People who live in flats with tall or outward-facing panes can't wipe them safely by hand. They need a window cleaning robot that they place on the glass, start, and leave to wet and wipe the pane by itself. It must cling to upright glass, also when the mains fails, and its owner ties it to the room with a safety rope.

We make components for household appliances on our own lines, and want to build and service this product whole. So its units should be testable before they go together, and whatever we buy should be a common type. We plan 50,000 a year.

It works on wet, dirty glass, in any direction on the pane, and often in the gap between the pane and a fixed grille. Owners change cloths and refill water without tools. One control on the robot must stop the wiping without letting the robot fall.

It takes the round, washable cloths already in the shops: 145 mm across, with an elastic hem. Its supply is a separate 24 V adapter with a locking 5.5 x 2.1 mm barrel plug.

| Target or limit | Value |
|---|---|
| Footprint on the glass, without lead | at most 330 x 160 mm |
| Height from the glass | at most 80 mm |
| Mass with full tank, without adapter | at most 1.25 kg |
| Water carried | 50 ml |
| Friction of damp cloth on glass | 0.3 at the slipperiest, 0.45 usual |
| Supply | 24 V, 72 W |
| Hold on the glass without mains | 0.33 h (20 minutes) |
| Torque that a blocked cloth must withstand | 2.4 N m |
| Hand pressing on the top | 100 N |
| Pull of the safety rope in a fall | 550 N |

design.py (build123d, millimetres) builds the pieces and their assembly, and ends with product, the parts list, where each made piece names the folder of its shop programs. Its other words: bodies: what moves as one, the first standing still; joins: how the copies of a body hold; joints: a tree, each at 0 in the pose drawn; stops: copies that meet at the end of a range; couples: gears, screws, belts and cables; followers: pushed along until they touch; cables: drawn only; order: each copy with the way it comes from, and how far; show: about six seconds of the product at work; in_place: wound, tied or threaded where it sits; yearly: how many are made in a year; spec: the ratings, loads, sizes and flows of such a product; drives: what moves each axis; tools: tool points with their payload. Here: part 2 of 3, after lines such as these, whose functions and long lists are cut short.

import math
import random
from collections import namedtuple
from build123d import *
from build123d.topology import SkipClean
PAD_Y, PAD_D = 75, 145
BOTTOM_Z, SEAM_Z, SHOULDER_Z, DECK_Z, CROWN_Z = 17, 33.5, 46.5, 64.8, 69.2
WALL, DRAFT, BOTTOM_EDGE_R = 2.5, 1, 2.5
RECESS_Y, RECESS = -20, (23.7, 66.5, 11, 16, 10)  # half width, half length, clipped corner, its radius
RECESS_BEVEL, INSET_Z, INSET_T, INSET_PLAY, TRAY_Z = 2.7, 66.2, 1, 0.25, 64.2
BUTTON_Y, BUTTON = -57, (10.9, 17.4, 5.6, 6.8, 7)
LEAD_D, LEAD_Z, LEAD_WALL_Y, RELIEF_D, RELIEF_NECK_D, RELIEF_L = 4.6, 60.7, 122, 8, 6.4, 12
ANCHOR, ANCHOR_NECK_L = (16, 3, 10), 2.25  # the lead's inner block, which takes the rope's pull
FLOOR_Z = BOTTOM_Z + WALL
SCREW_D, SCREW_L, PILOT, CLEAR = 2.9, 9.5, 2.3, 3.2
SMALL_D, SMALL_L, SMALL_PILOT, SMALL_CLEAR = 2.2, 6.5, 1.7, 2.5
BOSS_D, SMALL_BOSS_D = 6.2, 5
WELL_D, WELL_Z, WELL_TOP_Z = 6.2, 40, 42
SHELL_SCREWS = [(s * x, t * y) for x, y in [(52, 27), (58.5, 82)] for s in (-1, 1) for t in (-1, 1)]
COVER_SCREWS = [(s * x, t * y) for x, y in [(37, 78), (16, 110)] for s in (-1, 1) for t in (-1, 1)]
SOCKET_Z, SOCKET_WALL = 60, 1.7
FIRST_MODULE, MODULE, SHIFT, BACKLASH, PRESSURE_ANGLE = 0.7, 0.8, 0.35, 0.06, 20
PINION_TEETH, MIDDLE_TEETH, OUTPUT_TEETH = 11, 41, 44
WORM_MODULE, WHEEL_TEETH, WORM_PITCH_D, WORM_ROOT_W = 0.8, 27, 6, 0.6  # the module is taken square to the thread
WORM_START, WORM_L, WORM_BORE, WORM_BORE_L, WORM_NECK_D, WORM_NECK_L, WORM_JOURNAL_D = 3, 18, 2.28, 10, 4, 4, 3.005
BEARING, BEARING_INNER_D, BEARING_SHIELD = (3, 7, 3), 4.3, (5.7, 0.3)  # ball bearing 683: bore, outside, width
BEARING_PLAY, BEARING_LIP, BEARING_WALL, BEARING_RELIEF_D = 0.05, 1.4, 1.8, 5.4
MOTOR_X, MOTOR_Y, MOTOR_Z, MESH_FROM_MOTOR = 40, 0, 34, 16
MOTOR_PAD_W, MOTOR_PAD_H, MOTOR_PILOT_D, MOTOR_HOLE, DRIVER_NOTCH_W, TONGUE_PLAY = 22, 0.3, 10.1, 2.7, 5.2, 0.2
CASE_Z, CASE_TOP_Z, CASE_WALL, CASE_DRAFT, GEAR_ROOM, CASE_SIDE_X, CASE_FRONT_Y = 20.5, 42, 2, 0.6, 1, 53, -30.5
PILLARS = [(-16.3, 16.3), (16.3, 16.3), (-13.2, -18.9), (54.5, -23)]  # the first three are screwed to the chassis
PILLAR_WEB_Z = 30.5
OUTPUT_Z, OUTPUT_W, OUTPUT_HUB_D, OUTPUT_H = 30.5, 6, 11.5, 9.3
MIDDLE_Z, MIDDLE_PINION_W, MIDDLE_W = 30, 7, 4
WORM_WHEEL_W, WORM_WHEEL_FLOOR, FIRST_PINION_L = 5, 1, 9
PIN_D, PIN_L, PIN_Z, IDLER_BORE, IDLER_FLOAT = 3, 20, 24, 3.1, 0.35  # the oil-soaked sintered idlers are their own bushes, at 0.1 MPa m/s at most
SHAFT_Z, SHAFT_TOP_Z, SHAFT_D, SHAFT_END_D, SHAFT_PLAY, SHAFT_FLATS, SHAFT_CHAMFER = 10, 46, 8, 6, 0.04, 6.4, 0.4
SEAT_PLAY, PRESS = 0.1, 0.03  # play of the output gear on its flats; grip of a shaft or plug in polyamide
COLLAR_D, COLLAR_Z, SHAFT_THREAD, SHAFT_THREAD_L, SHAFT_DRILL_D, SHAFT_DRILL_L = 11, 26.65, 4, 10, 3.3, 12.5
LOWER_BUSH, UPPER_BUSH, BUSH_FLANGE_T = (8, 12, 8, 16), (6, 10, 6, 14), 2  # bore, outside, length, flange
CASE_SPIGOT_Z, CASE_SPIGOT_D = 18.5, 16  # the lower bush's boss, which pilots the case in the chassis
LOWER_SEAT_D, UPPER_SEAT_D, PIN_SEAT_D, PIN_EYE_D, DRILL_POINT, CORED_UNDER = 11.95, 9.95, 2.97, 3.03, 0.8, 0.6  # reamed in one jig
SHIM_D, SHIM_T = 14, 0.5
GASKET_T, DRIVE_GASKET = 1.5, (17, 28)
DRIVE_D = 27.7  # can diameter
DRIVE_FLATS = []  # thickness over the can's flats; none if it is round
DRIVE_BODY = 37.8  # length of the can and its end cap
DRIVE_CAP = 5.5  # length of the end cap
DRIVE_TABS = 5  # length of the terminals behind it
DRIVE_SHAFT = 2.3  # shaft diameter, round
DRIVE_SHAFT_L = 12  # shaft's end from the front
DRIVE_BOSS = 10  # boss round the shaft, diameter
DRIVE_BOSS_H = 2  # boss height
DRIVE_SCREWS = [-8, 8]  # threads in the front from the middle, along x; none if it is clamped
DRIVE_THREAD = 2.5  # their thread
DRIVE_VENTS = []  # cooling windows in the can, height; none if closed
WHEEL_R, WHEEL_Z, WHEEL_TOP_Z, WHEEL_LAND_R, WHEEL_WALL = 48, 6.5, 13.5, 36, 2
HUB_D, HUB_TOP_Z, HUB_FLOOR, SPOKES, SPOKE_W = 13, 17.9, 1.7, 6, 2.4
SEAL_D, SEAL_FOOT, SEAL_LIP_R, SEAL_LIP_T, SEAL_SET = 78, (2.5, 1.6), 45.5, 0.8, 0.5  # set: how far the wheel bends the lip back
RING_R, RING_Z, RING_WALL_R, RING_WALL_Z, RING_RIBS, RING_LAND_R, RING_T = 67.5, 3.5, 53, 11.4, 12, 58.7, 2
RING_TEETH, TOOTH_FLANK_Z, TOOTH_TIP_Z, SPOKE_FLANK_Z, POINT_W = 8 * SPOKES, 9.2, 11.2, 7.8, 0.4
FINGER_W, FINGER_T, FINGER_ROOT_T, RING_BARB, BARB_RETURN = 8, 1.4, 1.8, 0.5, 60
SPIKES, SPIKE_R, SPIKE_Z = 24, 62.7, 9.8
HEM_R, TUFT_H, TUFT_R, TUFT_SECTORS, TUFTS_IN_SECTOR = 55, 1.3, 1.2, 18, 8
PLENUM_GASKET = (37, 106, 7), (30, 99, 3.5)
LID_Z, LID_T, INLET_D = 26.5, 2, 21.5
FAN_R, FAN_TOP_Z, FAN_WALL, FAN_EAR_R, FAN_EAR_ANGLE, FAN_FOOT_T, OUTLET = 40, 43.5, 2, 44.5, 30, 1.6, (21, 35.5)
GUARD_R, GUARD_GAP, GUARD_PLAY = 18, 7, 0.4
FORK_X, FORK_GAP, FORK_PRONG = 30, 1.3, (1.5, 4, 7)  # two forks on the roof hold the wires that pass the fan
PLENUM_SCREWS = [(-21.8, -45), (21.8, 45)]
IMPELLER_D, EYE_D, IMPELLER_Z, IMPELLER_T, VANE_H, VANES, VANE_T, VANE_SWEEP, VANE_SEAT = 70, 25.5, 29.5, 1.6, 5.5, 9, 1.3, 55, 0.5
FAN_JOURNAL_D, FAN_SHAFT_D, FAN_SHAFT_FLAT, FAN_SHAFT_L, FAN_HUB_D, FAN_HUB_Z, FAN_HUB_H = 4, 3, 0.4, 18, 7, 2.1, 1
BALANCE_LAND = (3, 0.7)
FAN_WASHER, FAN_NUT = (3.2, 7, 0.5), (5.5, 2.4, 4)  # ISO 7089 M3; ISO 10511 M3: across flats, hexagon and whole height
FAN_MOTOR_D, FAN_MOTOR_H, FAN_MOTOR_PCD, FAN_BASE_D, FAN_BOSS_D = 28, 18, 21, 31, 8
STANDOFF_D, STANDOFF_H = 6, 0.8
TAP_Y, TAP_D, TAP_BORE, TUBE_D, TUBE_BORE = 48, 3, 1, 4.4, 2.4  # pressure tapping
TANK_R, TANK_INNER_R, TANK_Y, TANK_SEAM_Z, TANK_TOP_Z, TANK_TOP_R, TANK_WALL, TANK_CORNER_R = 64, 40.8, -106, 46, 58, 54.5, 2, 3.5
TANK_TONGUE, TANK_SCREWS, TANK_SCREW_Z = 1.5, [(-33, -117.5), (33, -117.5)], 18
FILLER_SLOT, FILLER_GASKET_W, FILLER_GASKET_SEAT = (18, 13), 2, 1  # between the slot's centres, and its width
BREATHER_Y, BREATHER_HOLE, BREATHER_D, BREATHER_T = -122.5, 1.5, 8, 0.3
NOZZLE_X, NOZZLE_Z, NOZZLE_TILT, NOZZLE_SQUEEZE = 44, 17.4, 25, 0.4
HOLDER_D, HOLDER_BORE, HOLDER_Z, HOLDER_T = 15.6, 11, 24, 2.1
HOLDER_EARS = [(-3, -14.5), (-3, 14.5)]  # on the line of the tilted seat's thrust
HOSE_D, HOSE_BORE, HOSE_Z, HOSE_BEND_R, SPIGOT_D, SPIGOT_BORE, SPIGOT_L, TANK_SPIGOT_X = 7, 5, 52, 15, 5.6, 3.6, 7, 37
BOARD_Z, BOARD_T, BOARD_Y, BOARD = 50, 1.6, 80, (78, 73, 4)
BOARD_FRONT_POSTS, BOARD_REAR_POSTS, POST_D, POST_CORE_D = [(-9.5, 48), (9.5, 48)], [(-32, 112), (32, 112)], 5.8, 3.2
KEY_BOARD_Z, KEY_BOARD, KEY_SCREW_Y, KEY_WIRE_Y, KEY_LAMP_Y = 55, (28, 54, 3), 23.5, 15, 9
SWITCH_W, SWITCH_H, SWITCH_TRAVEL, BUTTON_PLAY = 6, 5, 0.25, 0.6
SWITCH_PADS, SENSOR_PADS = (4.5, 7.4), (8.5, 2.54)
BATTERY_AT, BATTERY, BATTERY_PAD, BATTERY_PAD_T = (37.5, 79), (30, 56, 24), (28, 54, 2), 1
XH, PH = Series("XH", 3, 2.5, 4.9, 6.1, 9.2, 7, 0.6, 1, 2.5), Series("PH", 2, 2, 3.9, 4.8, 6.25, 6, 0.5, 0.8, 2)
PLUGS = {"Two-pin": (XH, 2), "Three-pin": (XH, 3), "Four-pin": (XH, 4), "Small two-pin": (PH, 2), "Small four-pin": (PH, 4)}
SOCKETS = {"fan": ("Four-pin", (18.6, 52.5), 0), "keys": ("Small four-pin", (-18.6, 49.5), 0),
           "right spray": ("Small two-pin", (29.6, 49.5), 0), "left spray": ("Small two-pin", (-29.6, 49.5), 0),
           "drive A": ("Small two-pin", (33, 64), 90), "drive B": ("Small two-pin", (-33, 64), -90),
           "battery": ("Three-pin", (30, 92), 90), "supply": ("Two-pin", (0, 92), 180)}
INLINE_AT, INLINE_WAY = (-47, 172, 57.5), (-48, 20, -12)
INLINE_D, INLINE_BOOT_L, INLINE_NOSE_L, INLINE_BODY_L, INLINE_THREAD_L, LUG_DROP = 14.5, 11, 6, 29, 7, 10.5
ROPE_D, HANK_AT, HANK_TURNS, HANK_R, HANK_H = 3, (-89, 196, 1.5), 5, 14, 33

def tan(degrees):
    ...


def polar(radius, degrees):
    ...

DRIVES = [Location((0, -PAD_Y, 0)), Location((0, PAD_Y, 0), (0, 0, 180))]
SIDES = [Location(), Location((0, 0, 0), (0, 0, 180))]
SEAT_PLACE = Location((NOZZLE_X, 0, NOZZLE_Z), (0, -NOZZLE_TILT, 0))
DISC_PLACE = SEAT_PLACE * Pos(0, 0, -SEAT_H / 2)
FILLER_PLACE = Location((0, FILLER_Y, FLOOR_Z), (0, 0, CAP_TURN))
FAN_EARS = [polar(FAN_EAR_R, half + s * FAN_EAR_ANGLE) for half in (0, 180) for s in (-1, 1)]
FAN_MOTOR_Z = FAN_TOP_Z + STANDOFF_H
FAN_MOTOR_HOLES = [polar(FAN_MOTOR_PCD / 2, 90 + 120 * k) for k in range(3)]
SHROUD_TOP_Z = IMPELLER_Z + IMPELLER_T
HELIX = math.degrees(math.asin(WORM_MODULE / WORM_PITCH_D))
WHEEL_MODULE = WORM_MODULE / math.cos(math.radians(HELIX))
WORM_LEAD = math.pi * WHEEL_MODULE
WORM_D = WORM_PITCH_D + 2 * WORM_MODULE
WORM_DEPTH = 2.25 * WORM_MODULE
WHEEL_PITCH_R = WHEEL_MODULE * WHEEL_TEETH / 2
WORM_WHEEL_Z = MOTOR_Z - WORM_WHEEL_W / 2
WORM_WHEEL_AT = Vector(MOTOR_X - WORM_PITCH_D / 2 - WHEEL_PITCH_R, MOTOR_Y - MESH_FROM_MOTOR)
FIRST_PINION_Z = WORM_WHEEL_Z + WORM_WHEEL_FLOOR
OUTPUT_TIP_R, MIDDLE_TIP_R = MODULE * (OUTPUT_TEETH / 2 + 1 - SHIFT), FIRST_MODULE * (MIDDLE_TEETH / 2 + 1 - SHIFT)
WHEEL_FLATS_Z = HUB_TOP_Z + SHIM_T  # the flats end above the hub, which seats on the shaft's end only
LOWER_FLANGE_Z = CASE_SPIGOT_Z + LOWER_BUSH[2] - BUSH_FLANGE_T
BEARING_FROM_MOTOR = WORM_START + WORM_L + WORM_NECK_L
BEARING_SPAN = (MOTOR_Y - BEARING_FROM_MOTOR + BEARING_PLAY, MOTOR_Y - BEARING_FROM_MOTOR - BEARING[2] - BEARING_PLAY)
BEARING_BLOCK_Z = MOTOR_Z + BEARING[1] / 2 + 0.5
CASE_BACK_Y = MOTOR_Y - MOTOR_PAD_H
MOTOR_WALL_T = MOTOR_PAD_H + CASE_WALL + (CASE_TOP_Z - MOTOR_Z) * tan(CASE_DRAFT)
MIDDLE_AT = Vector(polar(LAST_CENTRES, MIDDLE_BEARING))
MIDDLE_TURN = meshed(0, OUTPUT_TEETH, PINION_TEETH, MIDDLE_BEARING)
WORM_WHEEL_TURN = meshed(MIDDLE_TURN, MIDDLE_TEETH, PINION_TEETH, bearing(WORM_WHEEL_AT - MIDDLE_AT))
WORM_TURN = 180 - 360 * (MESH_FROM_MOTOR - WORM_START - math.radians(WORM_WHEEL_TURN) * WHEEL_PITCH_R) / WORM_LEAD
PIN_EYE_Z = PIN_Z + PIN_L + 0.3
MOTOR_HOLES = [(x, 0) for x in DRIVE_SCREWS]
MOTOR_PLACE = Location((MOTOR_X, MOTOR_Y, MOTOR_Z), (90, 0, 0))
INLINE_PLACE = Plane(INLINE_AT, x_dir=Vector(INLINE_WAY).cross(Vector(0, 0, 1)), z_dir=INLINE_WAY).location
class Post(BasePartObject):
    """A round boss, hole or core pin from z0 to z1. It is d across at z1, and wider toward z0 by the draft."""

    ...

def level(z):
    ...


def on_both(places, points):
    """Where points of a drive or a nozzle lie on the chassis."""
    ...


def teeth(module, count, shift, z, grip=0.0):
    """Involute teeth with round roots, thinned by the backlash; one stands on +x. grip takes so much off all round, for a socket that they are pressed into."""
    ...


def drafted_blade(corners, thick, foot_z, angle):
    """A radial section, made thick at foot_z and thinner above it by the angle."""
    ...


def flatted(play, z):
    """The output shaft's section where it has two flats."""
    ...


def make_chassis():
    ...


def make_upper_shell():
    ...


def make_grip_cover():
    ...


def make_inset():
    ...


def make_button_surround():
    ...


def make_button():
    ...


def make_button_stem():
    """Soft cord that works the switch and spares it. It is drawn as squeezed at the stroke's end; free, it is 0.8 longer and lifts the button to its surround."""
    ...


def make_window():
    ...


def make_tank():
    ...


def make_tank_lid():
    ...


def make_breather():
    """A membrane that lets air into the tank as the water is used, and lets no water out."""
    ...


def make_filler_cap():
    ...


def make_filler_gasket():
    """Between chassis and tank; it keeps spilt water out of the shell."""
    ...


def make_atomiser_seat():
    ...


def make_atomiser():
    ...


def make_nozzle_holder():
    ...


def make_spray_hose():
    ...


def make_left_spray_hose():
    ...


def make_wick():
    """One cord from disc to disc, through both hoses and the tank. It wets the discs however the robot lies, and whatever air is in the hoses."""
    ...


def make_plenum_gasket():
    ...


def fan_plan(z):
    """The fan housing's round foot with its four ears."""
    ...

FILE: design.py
def make_plenum_lid():
    top_z = LID_Z + LID_T
    with BuildPart() as lid:
        extrude(fan_plan(LID_Z), LID_T)
        with BuildSketch(level(LID_Z)):
            RectangleRounded(*PLENUM_GASKET[0])
            for x, y in PLENUM_SCREWS:
                SlotCenterPoint((x * 0.8, y), (x, y), BOSS_D)
        extrude(amount=LID_T)
        Post(2 * (FAN_R - FAN_WALL) - 0.4, top_z, top_z + 1.5, DRAFT)  # pilot for the fan housing
        Post(2 * (FAN_R - FAN_WALL) - 3, top_z + 1.5, top_z, DRAFT, Mode.SUBTRACT)
        Post(EYE_D - 1.5, top_z, SHROUD_TOP_Z - 0.3, DRAFT)  # lip that reaches into the shroud's eye
        Post(INLET_D, LID_Z, SHROUD_TOP_Z, 2 * DRAFT, Mode.SUBTRACT)
        with Locations(*PLENUM_SCREWS):
            Post(SMALL_CLEAR, LID_Z, top_z, mode=Mode.SUBTRACT)
        with Locations(*BOARD_FRONT_POSTS):
            Post(POST_D, top_z, BOARD_Z, DRAFT * 0.7)
            Post(POST_CORE_D, LID_Z, BOARD_Z - 8, DRAFT * 0.7, Mode.SUBTRACT)
            Post(SMALL_PILOT, BOARD_Z, BOARD_Z - 6, mode=Mode.SUBTRACT)
        with Locations((0, TAP_Y)):
            Post(TAP_D, top_z, top_z + SPIGOT_L, DRAFT)
            Post(TAP_BORE, LID_Z, top_z + SPIGOT_L, DRAFT / 2, Mode.SUBTRACT)
    return lid.part


def make_fan_housing():
    foot_z, roof_z = LID_Z + LID_T, FAN_TOP_Z - FAN_WALL
    with BuildPart() as housing:
        Post(2 * FAN_R - 0.5, foot_z, FAN_TOP_Z, DRAFT)
        fillet(housing.edges().sort_by(Axis.Z)[-1], FAN_WALL + 0.5)
        extrude(fan_plan(foot_z), FAN_FOOT_T)
        Post(2 * (FAN_R - FAN_WALL) - 0.5, foot_z, roof_z, DRAFT, Mode.SUBTRACT)
        with BuildSketch(level(roof_z)) as outlets:
            Circle(OUTLET[1])
            Circle(OUTLET[0], mode=Mode.SUBTRACT)
            with PolarLocations(OUTLET[1] / 2, 6):
                Rectangle(OUTLET[1] + 2, 7, mode=Mode.SUBTRACT)
            for s in (-1, 1):  # the roof is shut toward the two boards, and blows toward the exhaust slots
                with Locations(Rot(0, 0, 90 * s)):
                    Polygon((0, 0), polar(2 * FAN_R, -30), polar(2 * FAN_R, 30), align=None, mode=Mode.SUBTRACT)
            fillet(outlets.vertices(), 2.5)
            Circle(FAN_BOSS_D / 2 + 0.15)
        extrude(amount=FAN_WALL, mode=Mode.SUBTRACT)
        with Locations(*FAN_MOTOR_HOLES):
            Post(STANDOFF_D, FAN_TOP_Z, FAN_MOTOR_Z)
            Post(CLEAR + 0.1, roof_z, FAN_MOTOR_Z, mode=Mode.SUBTRACT)
        # A guard keeps the wires off the motor's bell, and props the cover when a hand presses on it
        with BuildSketch(level(FAN_TOP_Z)):
            Circle(GUARD_R + FAN_WALL)
            Circle(GUARD_R, mode=Mode.SUBTRACT)
            with PolarLocations(GUARD_R, 6, start_angle=30):
                Rectangle(GUARD_R, GUARD_GAP, mode=Mode.SUBTRACT)
        extrude(amount=TRAY_Z - GUARD_PLAY - FAN_TOP_Z, taper=CASE_DRAFT)
        with BuildSketch(level(FAN_TOP_Z)):
            with GridLocations(2 * FORK_X, 1, 2, 1), GridLocations(FORK_GAP + FORK_PRONG[0], 1, 2, 1):
                Rectangle(*FORK_PRONG[:2])
        extrude(amount=FORK_PRONG[2], taper=CASE_DRAFT)
        chamfer(housing.edges().filter_by(Axis.Y).filter_by_position(Axis.Z, FAN_TOP_Z + FORK_PRONG[2] - 0.1, FAN_TOP_Z + FORK_PRONG[2] + 0.1), 0.4)
    return housing.part


def vanes(thick, z):
    """Backward-curved vanes, for an impeller that turns anticlockwise."""
    inner, outer = EYE_D / 2 + 1.5, IMPELLER_D / 2 - 1.3
    with BuildSketch() as vane:
        with BuildLine(mode=Mode.PRIVATE) as line:
            ThreePointArc(polar(inner, 0), polar((inner + outer) / 2, -0.62 * VANE_SWEEP), polar(outer, -VANE_SWEEP))
        SlotArc(line.edge(), thick)
    with BuildSketch(level(z)) as ring:
        with PolarLocations(0, VANES):
            add(vane.sketch)
    return ring.sketch


def make_impeller():
    """Welded to its shroud and fitted to its motor, it is balanced to G 6.3 by milling the land on its back."""
    plate_z = IMPELLER_T + VANE_H
    back_z = plate_z + IMPELLER_T
    with BuildPart() as impeller:
        Post(IMPELLER_D, plate_z, back_z)
        extrude(vanes(VANE_T + 0.1, plate_z), -VANE_H - VANE_SEAT, taper=DRAFT * 0.7)
        Post(FAN_HUB_D, plate_z, FAN_HUB_Z, 3 * DRAFT)
        Post(IMPELLER_D - 1, back_z, back_z + BALANCE_LAND[1], 10 * DRAFT)
        Post(IMPELLER_D - 1 - 2 * BALANCE_LAND[0], back_z + BALANCE_LAND[1], back_z, 10 * DRAFT, Mode.SUBTRACT)
        Post(FAN_HUB_D, back_z, back_z + FAN_HUB_H, 3 * DRAFT)
        extrude(fan_shaft_section(-PRESS, 0), back_z + FAN_HUB_H, mode=Mode.SUBTRACT)
    return impeller.part


def make_impeller_shroud():
    with BuildPart() as shroud:
        Post(IMPELLER_D + 0.6, 0, IMPELLER_T)
        Post(EYE_D, 0, IMPELLER_T, mode=Mode.SUBTRACT)
        extrude(vanes(VANE_T + 0.1, IMPELLER_T), -VANE_SEAT, mode=Mode.SUBTRACT)
    return shroud.part


def fan_shaft_section(play, z):
    with BuildSketch(level(z)) as section:
        Circle((FAN_SHAFT_D + play) / 2)
        split(bisect_by=Plane.YZ.offset((FAN_SHAFT_D + play) / 2 - FAN_SHAFT_FLAT), keep=Keep.BOTTOM)
    return section.sketch


def make_fan_stator():
    with BuildPart() as stator:
        Post(FAN_BASE_D, 0, 4)
        Post(FAN_MOTOR_D + 6, 4, 5.2)  # its own driver board
        Post(FAN_BOSS_D, -2.8, FAN_MOTOR_H - 2.5)  # tube with two ball bearings
        with BuildSketch(level(7)):
            Circle(FAN_MOTOR_D / 2 - 3)
            with PolarLocations(FAN_MOTOR_D / 2 - 4, 12):
                Rectangle(5, 1.2, mode=Mode.SUBTRACT)
        extrude(amount=8)
        Post(FAN_JOURNAL_D + 0.04, -3, FAN_MOTOR_H, mode=Mode.SUBTRACT)
        with Locations(*FAN_MOTOR_HOLES):
            Post(3, 0, 4, mode=Mode.SUBTRACT)
    return stator.part


def make_fan_rotor():
    with BuildPart() as rotor:
        Post(FAN_MOTOR_D, 6.2, FAN_MOTOR_H)
        chamfer(rotor.edges().sort_by(Axis.Z)[-1], 1)
        Post(FAN_MOTOR_D - 5.2, 6.2, FAN_MOTOR_H - 2.4, mode=Mode.SUBTRACT)
        with PolarLocations(FAN_MOTOR_D / 3.6, 5):
            Post(5, 6.2, FAN_MOTOR_H, mode=Mode.SUBTRACT)
        flat_z = SHROUD_TOP_Z + VANE_H + IMPELLER_T + FAN_HUB_H - FAN_MOTOR_Z
        Post(FAN_JOURNAL_D, flat_z, FAN_MOTOR_H)
        extrude(fan_shaft_section(0, flat_z), -FAN_SHAFT_L - flat_z)
    return rotor.part


def make_lock_nut():
    flats, hexagon_h, high = FAN_NUT
    with BuildPart() as nut:
        with BuildSketch():
            RegularPolygon(flats / 2, 6, major_radius=False)
        extrude(amount=hexagon_h)
        Post(flats - 0.9, hexagon_h, high, 10)
        Post(FAN_SHAFT_D, 0, high, mode=Mode.SUBTRACT)
    return nut.part


# ---------------------------------------------------------------- Pad drive
def case_plan(inset, z):
    """The gear case's outline: round the output and middle gears, and a box round the worm and its wheel."""
    margin = GEAR_ROOM + CASE_WALL
    with BuildSketch(level(z)) as plan:
        with Locations(Rot(0, 0, -45)):
            Circle(OUTPUT_TIP_R + margin)
        with Locations(MIDDLE_AT):
            Circle(MIDDLE_TIP_R + margin)
        Polygon((0, CASE_BACK_Y), (0, CASE_FRONT_Y), (CASE_SIDE_X, CASE_FRONT_Y), (CASE_SIDE_X, CASE_BACK_Y), align=None)
        fillet(plan.vertices(), CASE_WALL + 0.6)
        if inset:
            offset(amount=-inset)
    return plan.sketch


def notch(x, d, span, lean=0):
    """A notch from the case's rim down to a round bottom at the worm's height, between two values of y; lean drafts its ends."""
    with BuildPart() as slot:
        with BuildSketch(Plane.XZ.offset(-span[0])):
            with Locations((x, MOTOR_Z)):
                Circle(d / 2)
                Trapezoid(d, CASE_TOP_Z - MOTOR_Z, 90 + CASE_DRAFT, align=(Align.CENTER, Align.MIN))
        extrude(amount=span[0] - span[1])
        if lean:
            draft(slot.faces().filter_by(Axis.Y), level(MOTOR_Z), -lean)
    return slot.part


def wall_notches():
    """For the motor's boss, and for the driver that reaches the motor's two screws."""
    return [notch(MOTOR_X, MOTOR_PILOT_D, (MOTOR_Y, CASE_BACK_Y - CASE_WALL - 0.5)),
            *[notch(MOTOR_X + x, DRIVER_NOTCH_W, (CASE_FRONT_Y + CASE_WALL + 0.5, CASE_FRONT_Y)) for x in DRIVE_SCREWS]]


def bearing_core():
    """The hollow under the bearing's seat."""
    with BuildPart() as core:
        with BuildSketch(Plane((MOTOR_X, sum(BEARING_SPAN) / 2 - 0.2, CASE_Z))):
            RectangleRounded(BEARING[1], BEARING[2] - 0.4, 0.8)
        extrude(amount=MOTOR_Z - BEARING[1] / 2 - CASE_WALL - CASE_Z, taper=DRAFT)
    return core.part


def bearing_block():
    """The seat of the worm's outer bearing. It holds the outer ring both ways, so that the worm's thrust doesn't reach the motor."""
    back_y, floor_z = BEARING_SPAN[0] + BEARING_LIP, CASE_Z + CASE_WALL
    with BuildPart() as block:
        with BuildSketch(level(floor_z)):
            with Locations((MOTOR_X, back_y + 0.15)):
                Rectangle(BEARING[1] + 2 * BEARING_WALL + 0.3, back_y - CASE_FRONT_Y - 1, align=(Align.CENTER, Align.MAX))
            with Locations(WORM_WHEEL_AT):
                Circle(WHEEL_PITCH_R + WHEEL_MODULE + 0.7, mode=Mode.SUBTRACT)
        extrude(amount=BEARING_BLOCK_Z - floor_z, taper=CASE_DRAFT)
    return block.part


def make_gear_case(stock=0):
    """stock is what the mould leaves in the seats of bush and pins for drill and reamer."""
    floor_z = CASE_Z + CASE_WALL
    with BuildPart() as case:
        extrude(case_plan(0, CASE_TOP_Z), CASE_Z - CASE_TOP_Z, taper=CASE_DRAFT)
        with Locations(*PILLARS):
            Post(BOSS_D - 0.2, CASE_TOP_Z, FLOOR_Z, CASE_DRAFT)
            Post(PILOT - 0.1, CASE_TOP_Z, PILLAR_WEB_Z + 1, CASE_DRAFT, Mode.SUBTRACT)
            Post(PILOT - 0.1, FLOOR_Z, PILLAR_WEB_Z - 1, CASE_DRAFT, Mode.SUBTRACT)
        with Locations((MOTOR_X, MOTOR_Y, CASE_Z)):  # square face that the motor is screwed to
            Box(MOTOR_PAD_W, CASE_WALL, CASE_TOP_Z - CASE_Z, align=(Align.CENTER, Align.MAX, Align.MIN))
        extrude(case_plan(CASE_WALL, CASE_TOP_Z), floor_z - CASE_TOP_Z, taper=CASE_DRAFT, mode=Mode.SUBTRACT)
        with Locations(*[MOTOR_PLACE * Pos(x, 0) for x in DRIVE_SCREWS]):
            Post(MOTOR_HOLE, 0, MOTOR_WALL_T + 1, mode=Mode.SUBTRACT)
        add(wall_notches(), mode=Mode.SUBTRACT)
        add(bearing_block())
        add(notch(MOTOR_X, BEARING[1], BEARING_SPAN), mode=Mode.SUBTRACT)
        add(notch(MOTOR_X, BEARING_RELIEF_D, (BEARING_SPAN[0] + 2 * BEARING_LIP, BEARING_SPAN[1] - 0.7), CASE_DRAFT), mode=Mode.SUBTRACT)
        add(bearing_core(), mode=Mode.SUBTRACT)
        # The lower bush goes in from above, and its flange takes the pull on the pad
        Post(CASE_SPIGOT_D, CASE_Z, CASE_SPIGOT_Z, DRAFT)
        Post(CASE_SPIGOT_D, floor_z, LOWER_FLANGE_Z, DRAFT)
        Post(LOWER_SEAT_D - stock, CASE_SPIGOT_Z, LOWER_FLANGE_Z, mode=Mode.SUBTRACT)
        Post(LOWER_BUSH[1] - 0.2, LOWER_FLANGE_Z, LOWER_FLANGE_Z - 0.5, 45, Mode.SUBTRACT)
        chamfer(case.faces().sort_by(Axis.Z)[0].outer_wire().edges(), SHAFT_CHAMFER)
        for at, seat_z in ((MIDDLE_AT, MIDDLE_Z), (WORM_WHEEL_AT, WORM_WHEEL_Z)):
            with Locations(at):
                Post(BOSS_D, floor_z, seat_z - 0.05, DRAFT)
                Post(PIN_SEAT_D - stock, seat_z, PIN_Z, mode=Mode.SUBTRACT)
                if not stock:
                    Post(0.1, PIN_Z, PIN_Z - DRILL_POINT, 59, Mode.SUBTRACT)
    return case.part


def make_gear_lid(stock=0):
    top_z = CASE_TOP_Z + CASE_WALL
    with BuildPart() as lid:
        with BuildSketch(level(CASE_TOP_Z)):  # lip that enters the case
            add(case_plan(CASE_WALL + 0.1, 0))
            add(case_plan(CASE_WALL + 1.3, 0), mode=Mode.SUBTRACT)
            with Locations(MIDDLE_AT):
                Circle(MIDDLE_TIP_R + CASE_WALL + GEAR_ROOM, mode=Mode.SUBTRACT)  # none over the middle gear
            with Locations((MOTOR_X, CASE_FRONT_Y)):
                Rectangle(MOTOR_PAD_W, -4 * CASE_FRONT_Y, mode=Mode.SUBTRACT)
        extrude(amount=-0.8)
        extrude(case_plan(0, CASE_TOP_Z), CASE_WALL)
        # Tongues: one holds the worm's bearing down in its seat, and two shut the driver's notches
        with BuildSketch(Plane((MOTOR_X, sum(BEARING_SPAN) / 2, CASE_TOP_Z))):
            Rectangle(BEARING_RELIEF_D - 1, BEARING[2] - 0.6)
        extrude(amount=MOTOR_Z + BEARING[1] / 3 - CASE_TOP_Z, taper=CASE_DRAFT)
        with Locations(MOTOR_PLACE):
            Post(BEARING[1], BEARING_FROM_MOTOR, BEARING_FROM_MOTOR + BEARING[2], mode=Mode.SUBTRACT)
        with BuildSketch(Plane((MOTOR_X, CASE_FRONT_Y + CASE_WALL / 2, CASE_TOP_Z))):
            with Locations(*MOTOR_HOLES):
                Rectangle(DRIVER_NOTCH_W - TONGUE_PLAY, CASE_WALL - TONGUE_PLAY)
        extrude(amount=MOTOR_Z - (DRIVER_NOTCH_W - TONGUE_PLAY) / 2 - CASE_TOP_Z, taper=CASE_DRAFT)
        fillet(lid.edges().filter_by(Axis.Y).group_by(Axis.Z)[0], DRIVER_NOTCH_W / 2 - 2 * TONGUE_PLAY)
        with Locations(*PILLARS):
            Post(BOSS_D + 0.3, CASE_TOP_Z, top_z)
            Post(CLEAR, CASE_TOP_Z, top_z, mode=Mode.SUBTRACT)
        Post(UPPER_BUSH[1] + 2 * CASE_WALL, top_z, SHAFT_TOP_Z, DRAFT)
        Post(UPPER_SEAT_D - stock, CASE_TOP_Z, SHAFT_TOP_Z, mode=Mode.SUBTRACT)
        Post(UPPER_BUSH[1] - 0.2, CASE_TOP_Z, CASE_TOP_Z + 0.5, 45, Mode.SUBTRACT)
        for at, gear_top_z in ((MIDDLE_AT, MIDDLE_Z + MIDDLE_PINION_W + MIDDLE_W), (WORM_WHEEL_AT, FIRST_PINION_Z + FIRST_PINION_L)):
            with Locations(at):
                Post(BOSS_D, top_z, PIN_EYE_Z + CASE_WALL, DRAFT)
                Post(BOSS_D, CASE_TOP_Z, gear_top_z + IDLER_FLOAT, DRAFT)
                Post(PIN_EYE_D - stock, gear_top_z, PIN_EYE_Z, mode=Mode.SUBTRACT)
                if not stock:
                    Post(0.1, PIN_EYE_Z, PIN_EYE_Z + DRILL_POINT, 59, Mode.SUBTRACT)
                Post(PIN_D, gear_top_z + IDLER_FLOAT, gear_top_z + IDLER_FLOAT + 0.4, 45, Mode.SUBTRACT)
    return lid.part


def make_drive_gasket():
    with BuildPart() as gasket:
        Post(DRIVE_GASKET[1], 0, GASKET_T)
        Post(DRIVE_GASKET[0], 0, GASKET_T, mode=Mode.SUBTRACT)
    return gasket.part


def make_worm():
    """It is pressed on the motor's shaft, and its journal into a ball bearing."""
    root_r, over, shoulder = WORM_D / 2 - WORM_DEPTH, WORM_DEPTH + 0.2, WORM_L + WORM_NECK_L
    with BuildPart() as turn:
        with BuildLine():
            Helix(WORM_LEAD, WORM_LEAD, root_r)
        with BuildSketch(Plane.XZ):
            near, far = WORM_ROOT_W / 2, WORM_ROOT_W / 2 + over * tan(PRESSURE_ANGLE)
            Polygon((root_r, -near), (root_r + over, -far), (root_r + over, far), (root_r, near), align=None)
        sweep(is_frenet=True)
    with BuildPart() as worm:
        Post(WORM_D, 0, WORM_L)
        chamfer(worm.edges().filter_by(GeomType.CIRCLE).sort_by(Axis.Z)[0], SHAFT_CHAMFER)
        for k in range(-1, math.ceil(WORM_L / WORM_LEAD) + 1):
            add(Pos(0, 0, k * WORM_LEAD) * turn.part, mode=Mode.SUBTRACT)
        Post(WORM_NECK_D, WORM_L, shoulder)
        Post(WORM_JOURNAL_D, shoulder, shoulder + BEARING[2])
        chamfer(worm.faces().sort_by(Axis.Z)[-1].edges(), 0.3)
        Post(WORM_BORE, 0, WORM_BORE_L, mode=Mode.SUBTRACT)
        Post(0.1, WORM_BORE_L, WORM_BORE_L + DRILL_POINT, 53, Mode.SUBTRACT)
    return worm.part


def worm_wheel_body(rim):
    """The rim with a socket for the first pinion's teeth, cored from below."""
    with BuildPart() as wheel:
        add(rim)
        extrude(teeth(FIRST_MODULE, PINION_TEETH, SHIFT, WORM_WHEEL_FLOOR, PRESS), WORM_WHEEL_W, mode=Mode.SUBTRACT)
        with BuildSketch(Plane.XZ):
            Polygon((6.4, 0), (8, 0), (7.9, 3), (6.5, 3), align=None)
        revolve(axis=Axis.Z, mode=Mode.SUBTRACT)
        Post(IDLER_BORE + 0.2, 0, WORM_WHEEL_FLOOR, mode=Mode.SUBTRACT)
    return wheel.part


def make_worm_wheel():
    twist = math.degrees(WORM_WHEEL_W * tan(HELIX) / WHEEL_PITCH_R)
    section = teeth(WHEEL_MODULE, WHEEL_TEETH, 0, 0).face().rotate(Axis.Z, -twist / 2)
    return worm_wheel_body(Solid.extrude_linear_with_rotation(section, (0, 0, 0), (0, 0, WORM_WHEEL_W), twist))


def make_first_pinion():
    with BuildPart() as pinion:
        extrude(teeth(FIRST_MODULE, PINION_TEETH, SHIFT, 0), FIRST_PINION_L)
        Post(IDLER_BORE, 0, FIRST_PINION_L, mode=Mode.SUBTRACT)
    return pinion.part


def make_middle_gear():
    with BuildPart() as gear:
        extrude(teeth(MODULE, PINION_TEETH, SHIFT, 0), MIDDLE_PINION_W)
        extrude(teeth(FIRST_MODULE, MIDDLE_TEETH, -SHIFT, MIDDLE_PINION_W), MIDDLE_W)
        Post(IDLER_BORE, 0, MIDDLE_PINION_W + MIDDLE_W, mode=Mode.SUBTRACT)
    return gear.part


def make_output_gear():
    with BuildPart() as gear:
        extrude(teeth(MODULE, OUTPUT_TEETH, -SHIFT, 0), OUTPUT_W)
        Post(OUTPUT_HUB_D, OUTPUT_W, OUTPUT_H)
        extrude(flatted(SEAT_PLAY, 0), OUTPUT_H, mode=Mode.SUBTRACT)
    return gear.part


def make_output_shaft():
    step_z = OUTPUT_Z + OUTPUT_H
    with BuildPart() as shaft:
        Post(SHAFT_D - SHAFT_PLAY, SHAFT_Z, step_z)
        Post(COLLAR_D, COLLAR_Z, OUTPUT_Z)
        Post(SHAFT_END_D - SHAFT_PLAY, step_z, SHAFT_TOP_Z)
        rims = shaft.edges().filter_by(GeomType.CIRCLE).group_by(Axis.Z)
        chamfer([rims[0][0], rims[-2].sort_by(SortBy.RADIUS)[-1], rims[-1][0]], SHAFT_CHAMFER)
        for z0, z1 in ((SHAFT_Z, WHEEL_FLATS_Z), (OUTPUT_Z, step_z)):
            with Locations(*[(0, s * (SHAFT_FLATS / 2 + 1), (z0 + z1) / 2) for s in (-1, 1)]):
                Box(SHAFT_D, 2, z1 - z0, mode=Mode.SUBTRACT)
        Post(SHAFT_THREAD, SHAFT_Z, SHAFT_Z + SHAFT_THREAD_L, mode=Mode.SUBTRACT)
        Post(SHAFT_DRILL_D, SHAFT_Z, SHAFT_Z + SHAFT_DRILL_L, mode=Mode.SUBTRACT)
    return shaft.part


def drive_helper(width, top, length):
    with BuildSketch(Plane.XY.offset(top)) as outline:
        Circle(width / 2)
        for flats in DRIVE_FLATS:
            Rectangle(width + 1, flats + width - DRIVE_D, mode=Mode.INTERSECT)
    return extrude(outline.sketch, -length)


def make_drive_motor():
    top = Align.CENTER, Align.CENTER, Align.MAX
    with BuildPart() as motor:
        add(drive_helper(DRIVE_D, 0, DRIVE_BODY - DRIVE_CAP))
        fillet(motor.faces().sort_by(Axis.Z)[-1].edges(), 0.9)  # the can is drawn from sheet
        add(drive_helper(DRIVE_D - 1, DRIVE_CAP - DRIVE_BODY, DRIVE_CAP))  # plastic end cap
        Cylinder(DRIVE_BOSS / 2, DRIVE_BOSS_H, align=(Align.CENTER, Align.CENTER, Align.MIN))
        Cylinder(DRIVE_SHAFT / 2 + 0.02, 2 * DRIVE_BOSS_H + 2, mode=Mode.SUBTRACT)
        with Locations((0, 0, -DRIVE_BODY)):
            Cylinder(DRIVE_BOSS / 2, DRIVE_TABS / 2, align=top)  # rear bearing
        with Locations((-DRIVE_D * 0.33, 0, -DRIVE_BODY), (DRIVE_D * 0.33, 0, -DRIVE_BODY)):
            Box(0.4, DRIVE_D * 0.1, DRIVE_TABS, align=top)  # terminals
        for x in DRIVE_SCREWS:
            with Locations((x, 0, 0)):
                Cylinder(DRIVE_THREAD / 2, 6, mode=Mode.SUBTRACT)
        for high in DRIVE_VENTS:
            with Locations((0, DRIVE_D / 2, -high), (0, -DRIVE_D / 2, -high)):
                Box(DRIVE_D * 0.35, 4, high, mode=Mode.SUBTRACT)
    return motor.part


def make_drive_shaft():
    with BuildPart() as shaft:
        with Locations((0, 0, -DRIVE_BOSS_H - 0.9)):
            Cylinder(DRIVE_SHAFT / 2, DRIVE_SHAFT_L + DRIVE_BOSS_H + 0.9, align=(Align.CENTER, Align.CENTER, Align.MIN))
        chamfer(shaft.edges().group_by(Axis.Z)[-1], 0.2)
    return shaft.part


def make_bush(bore, outside, length, flange):
    with BuildPart() as bush:
        Post(outside, 0, BUSH_FLANGE_T - length)
        Post(flange, 0, BUSH_FLANGE_T)
        Post(bore, -length, length, mode=Mode.SUBTRACT)
        rims = bush.edges().filter_by(GeomType.CIRCLE).group_by(Axis.Z)
        chamfer(rims[0] + rims[-1], 0.4)
    return bush.part


def make_outer_ring():
    with BuildPart() as ring:
        Post(BEARING[1], 0, BEARING[2])
        Post(BEARING_INNER_D + 0.1, 0, BEARING[2], mode=Mode.SUBTRACT)
        with Locations((0, 0, 0), (0, 0, BEARING[2] - BEARING_SHIELD[1])):
            Post(BEARING_SHIELD[0], 0, BEARING_SHIELD[1], mode=Mode.SUBTRACT)
    return ring.part


def make_gear_pin():
    with BuildPart() as pin:
        Post(PIN_D, 0, PIN_L)
        chamfer(pin.edges().filter_by(GeomType.CIRCLE), 0.3)
    return pin.part


def make_washer(bore, outside, thick):
    with BuildPart() as washer:
        Post(outside, 0, thick)
        Post(bore, 0, thick, mode=Mode.SUBTRACT)
    return washer.part


# ---------------------------------------------------------------- Wheel, ring and cloth
def make_wheel():
    """A spoked wheel that the air passes through; the lip seal runs on its flat rim, and the spokes' undersides are pointed to find the ring's slots."""
    under_z = WHEEL_TOP_Z - WHEEL_WALL
    with BuildPart() as spoke:
        with BuildSketch(Plane.YZ.offset(HUB_D / 2 - 2)):
            side = [(POINT_W / 2, WHEEL_Z), (SPOKE_W / 2 - (WHEEL_TOP_Z - SPOKE_FLANK_Z) * tan(DRAFT), SPOKE_FLANK_Z), (SPOKE_W / 2, WHEEL_TOP_Z)]
            Polygon(*side, *[(-y, z) for y, z in side[::-1]], align=None)
        extrude(amount=WHEEL_R - HUB_D / 2 + 1)
    with BuildPart() as wheel:
        with BuildSketch(Plane.XZ):
            Polygon((WHEEL_LAND_R, under_z), (WHEEL_R - WHEEL_WALL + 0.1, under_z), (WHEEL_R - WHEEL_WALL + 0.2, WHEEL_Z), (WHEEL_R - 0.6, WHEEL_Z),
                    (WHEEL_R - 0.1, WHEEL_Z + 0.8), (WHEEL_R, WHEEL_TOP_Z), (WHEEL_LAND_R, WHEEL_TOP_Z), align=None)
        revolve(axis=Axis.Z)
        with PolarLocations(0, SPOKES):
            add(spoke.part)
        Post(HUB_D + 12, WHEEL_TOP_Z, under_z)
        Post(HUB_D, WHEEL_TOP_Z, HUB_TOP_Z, DRAFT)
        Post(HUB_D - 0.2, WHEEL_TOP_Z, WHEEL_Z, DRAFT)
        loft([flatted(0, SHAFT_Z), flatted(2 * SEAT_PLAY, HUB_TOP_Z)], ruled=True, mode=Mode.SUBTRACT)
        Post(SHAFT_FLATS, HUB_TOP_Z, HUB_TOP_Z - 0.5, 45, Mode.SUBTRACT)
        Post(SHAFT_THREAD + 0.4, WHEEL_Z, SHAFT_Z, mode=Mode.SUBTRACT)
        Post(2 * SHAFT_THREAD + 0.6, WHEEL_Z, SHAFT_Z - HUB_FLOOR, DRAFT, Mode.SUBTRACT)
    return wheel.part


def make_wheel_seal():
    """A face seal whose lip points outward, so that the suction draws it onto the wheel. It presses with about 2 N."""
    r, foot_r, foot_z, tip_z = SEAL_D / 2, SEAL_D / 2 + SEAL_FOOT[0], BOTTOM_Z - SEAL_FOOT[1], WHEEL_TOP_Z - SEAL_SET
    with BuildPart() as seal:
        with BuildSketch(Plane.XZ):
            Polygon((r, foot_z), (foot_r - 1.3, foot_z), (SEAL_LIP_R - 0.4, tip_z), (SEAL_LIP_R, tip_z), (SEAL_LIP_R, tip_z + SEAL_LIP_T),
                    (foot_r, foot_z + 0.2), (foot_r, BOTTOM_Z), (r, BOTTOM_Z), align=None)
        revolve(axis=Axis.Z)
    return seal.part


RING_SHOULDER = [(RING_R, RING_Z), (RING_R - 0.1, RING_Z + 2), (RING_R - 2, RING_Z + 4), (RING_WALL_R, RING_WALL_Z)]


def shoulder_z(r):
    """The height of the ring's sloping back."""
    (r0, z0), (r1, z1) = RING_SHOULDER[-2:]
    return z0 + (z1 - z0) * (r - r0) / (r1 - r0)

def make_cleaning_ring():
    """Its flat land presses the cloth on the glass, and the wheel's rim seals on its ledge. The spokes drive it by the pointed teeth of its inner lip,
    which find them however the ring is turned. Six fingers hold it on: about 25 N to push it on and 70 N to pull it off.
    Spikes on its back take the cloth round."""
    lip_r, ledge_z, floor_z = WHEEL_R - WHEEL_WALL - 0.1, WHEEL_Z - RING_T, RING_Z + RING_T
    catch_z = WHEEL_TOP_Z - 0.1
    barb_z = catch_z + (RING_BARB + 0.1) / tan(BARB_RETURN)
    under = [(RING_WALL_R - 0.1, ledge_z), (RING_WALL_R, RING_WALL_Z - RING_T), (RING_LAND_R - 0.2, shoulder_z(RING_LAND_R) - RING_T), (RING_LAND_R, RING_Z)]
    trough = [(RING_R - 2.4, shoulder_z(RING_R - 2.4)), (RING_R - 2.5, floor_z), (RING_LAND_R + 1.8, floor_z), (RING_LAND_R + 1.7, shoulder_z(RING_LAND_R + 1.7))]
    rib = drafted_blade([(RING_WALL_R - 1, ledge_z), (RING_LAND_R + 1, ledge_z), (RING_LAND_R + 1, shoulder_z(RING_LAND_R) - 1), (RING_WALL_R - 1, RING_WALL_Z - 1)], 1.2, ledge_z, -DRAFT)
    finger = drafted_blade([(WHEEL_R, WHEEL_Z), (WHEEL_R + FINGER_ROOT_T, WHEEL_Z), (WHEEL_R + FINGER_T, barb_z + 1.3), (WHEEL_R + 0.3, barb_z + 1.3),
                            (WHEEL_R - RING_BARB, barb_z), (WHEEL_R + 0.1, catch_z)], FINGER_W, WHEEL_Z, DRAFT)
    with BuildPart() as slot:
        with BuildSketch(Plane.YZ.offset(lip_r - 2.2)):
            side = [(SPOKE_W / 2 + 0.1, WHEEL_Z), (SPOKE_W / 2 + 0.2, TOOTH_FLANK_Z), (math.pi * (lip_r - 1.6) / RING_TEETH - POINT_W / 2, TOOTH_TIP_Z)]
            Polygon(*side, *[(-y, z) for y, z in side[::-1]], align=None)
        extrude(amount=2.6)
    with BuildPart() as ring:
        with BuildSketch(Plane.XZ):
            Polygon((lip_r - 1.7, ledge_z), *under, *RING_SHOULDER[:3], *trough, RING_SHOULDER[3], (RING_WALL_R - 1.6, RING_WALL_Z), (RING_WALL_R - 1.7, WHEEL_Z),
                    (lip_r, WHEEL_Z), (lip_r - 0.2, TOOTH_TIP_Z), (lip_r - 1.6, TOOTH_TIP_Z), align=None)
        revolve(axis=Axis.Z)
        with PolarLocations(0, RING_TEETH):
            add(slot.part, mode=Mode.SUBTRACT)
        with PolarLocations(0, RING_RIBS, start_angle=180 / RING_RIBS):
            add(rib)
        with PolarLocations(0, SPOKES, start_angle=180 / SPOKES):
            add(finger)
        with PolarLocations(SPIKE_R, SPIKES):
            Post(1, floor_z, SPIKE_Z, 7)
    return ring.part


def make_cloth():
    """Looped microfibre, drawn over the ring by its elastic hem."""
    r, sector, loops = PAD_D / 2 - TUFT_H, 360 / TUFT_SECTORS, random.Random(1)
    back = [(r - 2.6, 0), (r - 0.5, 1.3), (r, 3.8), (r - 0.9, 6.8), (r - 2.8, 9.4), (r - 5.4, 11.3), (r - 8.4, 12.4), (r - 11.4, 13.1)]
    hem_z = shoulder_z(HEM_R)
    with BuildPart() as tuft:
        with BuildSketch(level(-0.6)):
            RegularPolygon(TUFT_R, 4)
        extrude(amount=0.6 + TUFT_H, taper=8)
    with BuildPart() as piece:
        with BuildSketch(Plane.XZ):
            Polygon((HEM_R - 2, 0), *back, (HEM_R + 1, hem_z + 2.8), (HEM_R - 0.5, hem_z + 1.5), (HEM_R, hem_z), *RING_SHOULDER[2::-1], (HEM_R - 2, RING_Z), align=None)
        revolve(axis=Axis.Z, revolution_arc=sector)
        places = []
        for row, (a, b) in enumerate(zip(back[1:], back[2:])):
            slope = math.degrees(math.atan2(b[1] - a[1], a[0] - b[0]))
            count = TUFTS_IN_SECTOR - row % 2 - row // 4
            for k in range(count):
                lean = Rot(loops.uniform(-14, 14), loops.uniform(-14, 14), loops.uniform(0, 90)) * Pos(0, 0, loops.uniform(-0.3, 0.1))
                places.append(Rot(0, 0, (k + 0.5) * sector / count) * Pos((a[0] + b[0]) / 2, 0, (a[1] + b[1]) / 2) * Rot(0, slope, 0) * lean)
        with Locations(*places):
            add(tuft.part)
    with SkipClean(), BuildPart() as cloth:
        Post(2 * HEM_R - 4, 0, RING_Z)
        with PolarLocations(0, TUFT_SECTORS):
            add(piece.part, clean=False)
    return cloth.part


# ---------------------------------------------------------------- Electrics
def socket_place(name):
    _, at, turn = SOCKETS[name]
    return Location((*at, BOARD_Z + BOARD_T), (0, 0, turn))


def pin_x(pins, k, series=XH):
    return series.pitch * (k - (pins - 1) / 2)


def make_main_board():
    with BuildPart() as board:
        with BuildSketch():
            RectangleRounded(*BOARD)
            with Locations(*[(x, y - BOARD_Y) for x, y in BOARD_FRONT_POSTS + BOARD_REAR_POSTS]):
                Circle(SMALL_CLEAR / 2, mode=Mode.SUBTRACT)
            for name, (kind, _, _) in SOCKETS.items():
                series, pins = PLUGS[kind]
                with Locations(*on_both([Pos(0, -BOARD_Y) * socket_place(name)], [(pin_x(pins, k, series), 0) for k in range(pins)])):
                    Circle(series.hole / 2, mode=Mode.SUBTRACT)
        extrude(amount=BOARD_T)
    return board.part


def make_button_board():
    with BuildPart() as board:
        with BuildSketch():
            RectangleRounded(*KEY_BOARD)
            with Locations((0, -KEY_SCREW_Y), (0, KEY_SCREW_Y)):
                Circle(SMALL_CLEAR / 2, mode=Mode.SUBTRACT)
            with Locations(*[(pin_x(4, k), KEY_WIRE_Y) for k in range(4)]):
                Circle(XH.hole / 2, mode=Mode.SUBTRACT)
        extrude(amount=BOARD_T)
    return board.part


def make_socket(series, pins):
    wide, half, back = series.pitch * (pins - 1) + series.ends, series.pin / 2, series.depth - series.mouth - 0.3
    with BuildPart() as socket:
        with Locations((0, series.depth / 2 - series.mouth, series.high / 2)):
            Box(wide, series.depth, series.high)
        with Locations((0, -series.mouth, series.high / 2)):
            Box(wide - 1.5, 2 * (series.depth - 1.5), series.high - 1.8, mode=Mode.SUBTRACT)
        with Locations((0, -series.mouth, series.high)):
            Box(1.6, 2 * (series.depth - 1.5), 2, mode=Mode.SUBTRACT)  # keyway
        for k in range(pins):
            with BuildSketch(Plane.YZ.offset(pin_x(pins, k, series))):
                Polygon((-half, -3.4), (half, -3.4), (half, 3.4), (back, 3.4), (back, 3.4 - series.pin), (-half, 3.4 - series.pin), align=None)
            extrude(amount=half, both=True)
    return socket.part


def make_plug(series, pins):
    wide, long = series.pitch * (pins - 1) + series.ends - 1.5, series.depth - 1.5 + series.plug_out
    with BuildPart() as plug:
        with Locations((0, long / 2 - series.mouth - series.plug_out, series.high / 2)):
            Box(wide + PRESS, long, series.high - 1.8 + PRESS)
            with Locations((0, 0, 1)):
                Box(1.4, long, series.high - 2.4)  # key
    return plug.part


def make_pressure_sensor():
    with BuildPart() as sensor:
        Box(7, 7, 3.5, align=(Align.CENTER, Align.CENTER, Align.MAX))
        Post(TAP_D, -3.5, -9)
        Post(TAP_BORE, -3, -9, mode=Mode.SUBTRACT)
        with GridLocations(*SENSOR_PADS, 2, 3):
            Box(1.6, 0.9, 0.3, align=(Align.CENTER, Align.CENTER, Align.MAX))
    return sensor.part


def make_switch_body():
    with BuildPart() as switch:
        Box(SWITCH_W, SWITCH_W, 3.5, align=(Align.CENTER, Align.CENTER, Align.MIN))
        Post(3.7, 3.5, 2.2, mode=Mode.SUBTRACT)
        with GridLocations(*SWITCH_PADS, 2, 2):
            Box(0.7, 1.6, 0.3, align=(Align.CENTER, Align.CENTER, Align.MIN))
    return switch.part


def make_switch_plunger():
    with BuildPart() as plunger:
        Post(3.5, 2.2 + SWITCH_TRAVEL, SWITCH_H)
        chamfer(plunger.edges().sort_by(Axis.Z)[-1], 0.15)
    return plunger.part


def make_battery():
    with BuildPart() as battery:
        Box(*BATTERY, align=(Align.CENTER, Align.CENTER, Align.MIN))
        fillet(battery.edges(), 1.5)
    return battery.part


def make_battery_pad():
    with BuildPart() as pad:
        with BuildSketch():
            RectangleRounded(*BATTERY_PAD)
        extrude(amount=BATTERY_PAD_T)
    return pad.part


def inline_socket():
    """The lead's far end: a 5.5 x 2.1 barrel socket with a locking thread, and the lug for the safety rope."""
    body_z = INLINE_BOOT_L + INLINE_NOSE_L
    end_z = body_z + INLINE_BODY_L
    with BuildPart() as socket:
        Post(LEAD_D + 1.4, -0.5, INLINE_BOOT_L)
        with Locations(*[(0, 0, 2.2 * k) for k in range(5)]):
            Post(LEAD_D + 3, 0, 1.2)
        Post(LEAD_D + 4, body_z, INLINE_BOOT_L, math.degrees(math.atan((INLINE_D - LEAD_D - 4) / 2 / INLINE_NOSE_L)))
        Post(INLINE_D, body_z, end_z)
        Post(8, end_z, end_z + INLINE_THREAD_L)
        Post(5.6, end_z - 3, end_z + INLINE_THREAD_L, mode=Mode.SUBTRACT)
        Post(2, end_z - 3, end_z + INLINE_THREAD_L - 1)
        with BuildSketch(level(body_z + 2)):
            SlotCenterPoint((0, LUG_DROP * 0.75), (0, LUG_DROP), 8)
            with Locations((0, LUG_DROP)):
                Circle(ROPE_D / 2 + 0.5, mode=Mode.SUBTRACT)
        extrude(amount=20)
    return socket.part


def make_power_lead():
    """Two cores and a steel wire, which runs from the rope's lug to the anchor, with a moulded strain relief. Its origin is on the outside of the shell's wall."""
    r, origin = RELIEF_D / 2, Pos(0, -LEAD_WALL_Y, -LEAD_Z)
    with BuildPart() as lead:
        with BuildLine():
            Spline((0, RELIEF_L, 0), (origin * INLINE_PLACE).position, tangents=((0, 1, 0), INLINE_WAY), tangent_scalars=(1.2, 1.3))
        with BuildSketch(Plane.XZ.offset(-RELIEF_L)):
            Circle(LEAD_D / 2)
        sweep()
        with BuildSketch():
            back = -ANCHOR_NECK_L - ANCHOR[1]
            Polygon((0, back), (LEAD_D / 2, back), (LEAD_D / 2, 0), (r, 0), (r, RELIEF_L / 2), (r - 0.8, RELIEF_L + 0.5), (0, RELIEF_L + 0.5), align=None)
        revolve(axis=Axis.Y)
        add(origin * INLINE_PLACE * inline_socket())
    return lead.part


def make_lead_anchor():
    """The die-cast block that the lead's maker crimps on its steel wire. Its neck lies in the upper shell's slot, with square shoulders against turning."""
    r = RELIEF_D / 2
    with BuildPart() as anchor:
        with BuildSketch(Plane.XZ):
            Circle(RELIEF_NECK_D / 2)
            Rectangle(RELIEF_NECK_D, r, align=(Align.CENTER, Align.MIN))
        extrude(amount=ANCHOR_NECK_L)
        with Locations((0, -ANCHOR_NECK_L, r)):
            Box(*ANCHOR, align=(Align.CENTER, Align.MAX, Align.MAX))
        with Locations(Rot(90, 0, 0)):
            Post(LEAD_D, 0, ANCHOR_NECK_L + ANCHOR[1], mode=Mode.SUBTRACT)
    return anchor.part


def make_screw(d, length, head_d, head_h, point):
    """A pan head with a cross recess; point is the length of its tapered tip."""
    with BuildPart() as screw:
        with BuildSketch(Plane.XZ):
            Polygon((0, -length), (max(d / 2 - point, d / 10), -length), (d / 2, point - length), (d / 2, 0), (head_d / 2, 0),
                    (head_d / 2, head_h * 0.55), (head_d / 3, head_h), (0, head_h), align=None)
        revolve(axis=Axis.Z)
        with Locations((0, 0, head_h)), PolarLocations(0, 2, angular_range=180):
            Box(head_d / 2, d / 5, head_h, mode=Mode.SUBTRACT)
    return screw.part


def down(points, z):
    """Screws that are driven downward, with their heads on z."""
    return [Location((x, y, z)) for x, y in points]


def up(points, z):
    return [Location((x, y, z), (180, 0, 0)) for x, y in points]


def plugged(kind):
    return [name for name, (its_kind, _, _) in SOCKETS.items() if its_kind == kind]


if __name__ == "__main__":
    screw, small_screw = make_screw(SCREW_D, SCREW_L, 5.5, 2.4, 2.3), make_screw(SMALL_D, SMALL_L, 4.2, 1.8, 1.75)
    motor_screw, fan_motor_screw, wheel_screw = make_screw(2.5, 5, 5, 2.1, 0.3), make_screw(3, 6, 5.6, 2.4, 0.35), make_screw(4, 10, 8, 3.1, 0.45)
    case, lid, drive_gasket, pinion = make_gear_case(), make_gear_lid(), make_drive_gasket(), make_first_pinion()
    inner_ring, outer_ring = make_washer(BEARING[0], BEARING_INNER_D, BEARING[2]), make_outer_ring()
    motor, motor_shaft, worm, worm_wheel = make_drive_motor(), make_drive_shaft(), make_worm(), make_worm_wheel()
    middle_gear, output_gear, shaft, pin = make_middle_gear(), make_output_gear(), make_output_shaft(), make_gear_pin()
    lower_bush, upper_bush, washer = make_bush(*LOWER_BUSH), make_bush(*UPPER_BUSH), make_washer(SHAFT_D + 0.05, SHIM_D, SHIM_T)
    wheel, seal, ring, cloth = make_wheel(), make_wheel_seal(), make_cleaning_ring(), make_cloth()
    seat, atomiser, holder = make_atomiser_seat(), make_atomiser(), make_nozzle_holder()
    socket, plug = {kind: make_socket(*sizes) for kind, sizes in PLUGS.items()}, {kind: make_plug(*sizes) for kind, sizes in PLUGS.items()}
    motors, nozzles = [d * MOTOR_PLACE for d in DRIVES], [s * Pos(NOZZLE_X, 0) for s in SIDES]
    assembly = Compound(children=[
        Location() * make_chassis(),  # Chassis-1
        Location() * make_upper_shell(),  # Upper shell-1
        Location() * make_grip_cover(),  # Grip cover-1
        Location((0, RECESS_Y, INSET_Z)) * make_inset(),  # Inset-1
        Location((0, BUTTON_Y, 0)) * make_button_surround(),  # Button surround-1
        Location((0, BUTTON_Y, 0)) * make_button(),  # Button-1
        Location((0, BUTTON_Y, 0)) * make_button_stem(),  # Button stem-1
        Location() * make_window(),  # Window-1
        *[p * screw for p in up(SHELL_SCREWS, WELL_Z)],  # Shell screw
        *[p * small_screw for p in up(COVER_SCREWS, SOCKET_Z - SOCKET_WALL)],  # Cover screw
        Location() * make_tank(),  # Tank-1
        Location() * make_tank_lid(),  # Tank lid-1
        Location((0, BREATHER_Y, TANK_TOP_Z)) * make_breather(),  # Breather-1
        FILLER_PLACE * make_filler_cap(),  # Filler cap-1
        FILLER_PLACE * Pos(0, 0, -FILLER_GASKET_SEAT) * make_filler_gasket(),  # Filler gasket-1
        *[p * small_screw for p in up(TANK_SCREWS, TANK_SCREW_Z)],  # Tank screw
        *[s * SEAT_PLACE * seat for s in SIDES],  # Atomiser seat
        *[s * DISC_PLACE * atomiser for s in SIDES],  # Atomiser
        *[p * holder for p in nozzles],  # Nozzle holder
        *[p * small_screw for p in down(on_both(nozzles, HOLDER_EARS), HOLDER_Z + HOLDER_T)],  # Nozzle screw
        Location() * make_spray_hose(),  # Spray hose-1
        Location() * make_left_spray_hose(),  # Left spray hose-1
        Location() * make_wick(),  # Wick-1
        Location((0, 0, LID_Z - GASKET_T)) * make_plenum_gasket(),  # Plenum gasket-1
        Location() * make_plenum_lid(),  # Plenum lid-1
        *[p * small_screw for p in down(PLENUM_SCREWS, LID_Z + LID_T)],  # Plenum screw
        Location() * make_fan_housing(),  # Fan housing-1
        *[p * screw for p in down(FAN_EARS, LID_Z + LID_T + FAN_FOOT_T)],  # Fan housing screw
        Location((0, 0, FAN_MOTOR_Z)) * make_fan_stator(),  # Fan motor stator-1
        Location((0, 0, FAN_MOTOR_Z)) * make_fan_rotor(),  # Fan motor rotor-1
        *[p * fan_motor_screw for p in up(FAN_MOTOR_HOLES, FAN_TOP_Z - FAN_WALL)],  # Fan motor screw
        Location((0, 0, IMPELLER_Z)) * make_impeller(),  # Impeller-1
        Location((0, 0, IMPELLER_Z)) * make_impeller_shroud(),  # Impeller shroud-1
        Location((0, 0, IMPELLER_Z + FAN_HUB_Z), (180, 0, 0)) * make_washer(*FAN_WASHER),  # Impeller washer-1
        Location((0, 0, IMPELLER_Z + FAN_HUB_Z - FAN_WASHER[2]), (180, 0, 0)) * make_lock_nut(),  # Impeller nut-1
        *[d * case for d in DRIVES],  # Gear case
        *[d * lid for d in DRIVES],  # Gear lid
        *[d * Pos(0, 0, CASE_Z - GASKET_T) * drive_gasket for d in DRIVES],  # Drive gasket
        *[p * screw for p in down(on_both(DRIVES, PILLARS), CASE_TOP_Z + CASE_WALL)],  # Gear lid screw
        *[p * screw for p in up(on_both(DRIVES, PILLARS[:3]), BOTTOM_Z)],  # Drive screw
        *[d * Pos(0, 0, LOWER_FLANGE_Z) * lower_bush for d in DRIVES],  # Lower bush
        *[d * Location((0, 0, CASE_TOP_Z), (180, 0, 0)) * upper_bush for d in DRIVES],  # Upper bush
        *[d * Pos(at.X, at.Y, PIN_Z) * pin for d in DRIVES for at in (MIDDLE_AT, WORM_WHEEL_AT)],  # Gear pin
        *[m * motor for m in motors],  # Drive motor
        *[m * motor_shaft for m in motors],  # Drive motor shaft
        *[m * Pos(x, 0, MOTOR_WALL_T) * motor_screw for m in motors for x in DRIVE_SCREWS],  # Motor screw
        *[m * Location((0, 0, WORM_START), (0, 0, WORM_TURN)) * worm for m in motors],  # Worm
        *[m * Pos(0, 0, BEARING_FROM_MOTOR) * inner_ring for m in motors],  # Worm bearing inner ring
        *[m * Pos(0, 0, BEARING_FROM_MOTOR) * outer_ring for m in motors],  # Worm bearing outer ring
        *[d * Location((WORM_WHEEL_AT.X, WORM_WHEEL_AT.Y, WORM_WHEEL_Z), (0, 0, WORM_WHEEL_TURN)) * worm_wheel for d in DRIVES],  # Worm wheel
        *[d * Location((WORM_WHEEL_AT.X, WORM_WHEEL_AT.Y, FIRST_PINION_Z), (0, 0, WORM_WHEEL_TURN)) * pinion for d in DRIVES],  # First pinion
        *[d * Location((MIDDLE_AT.X, MIDDLE_AT.Y, MIDDLE_Z), (0, 0, MIDDLE_TURN)) * middle_gear for d in DRIVES],  # Middle gear
        *[d * Pos(0, 0, OUTPUT_Z) * output_gear for d in DRIVES],  # Output gear
        *[d * shaft for d in DRIVES],  # Output shaft
        *[d * Pos(0, 0, HUB_TOP_Z) * washer for d in DRIVES],  # Thrust washer
        *[d * wheel for d in DRIVES],  # Wheel
        *[p * wheel_screw for p in up(on_both(DRIVES, [(0, 0)]), SHAFT_Z - HUB_FLOOR)],  # Wheel screw
        *[d * seal for d in DRIVES],  # Wheel seal
        *[d * ring for d in DRIVES],  # Cleaning ring
        *[d * cloth for d in DRIVES],  # Cloth
        Location((*BATTERY_AT, FLOOR_Z)) * make_battery_pad(),  # Battery pad-1
        Location((*BATTERY_AT, FLOOR_Z + BATTERY_PAD_T)) * make_battery(),  # Battery-1
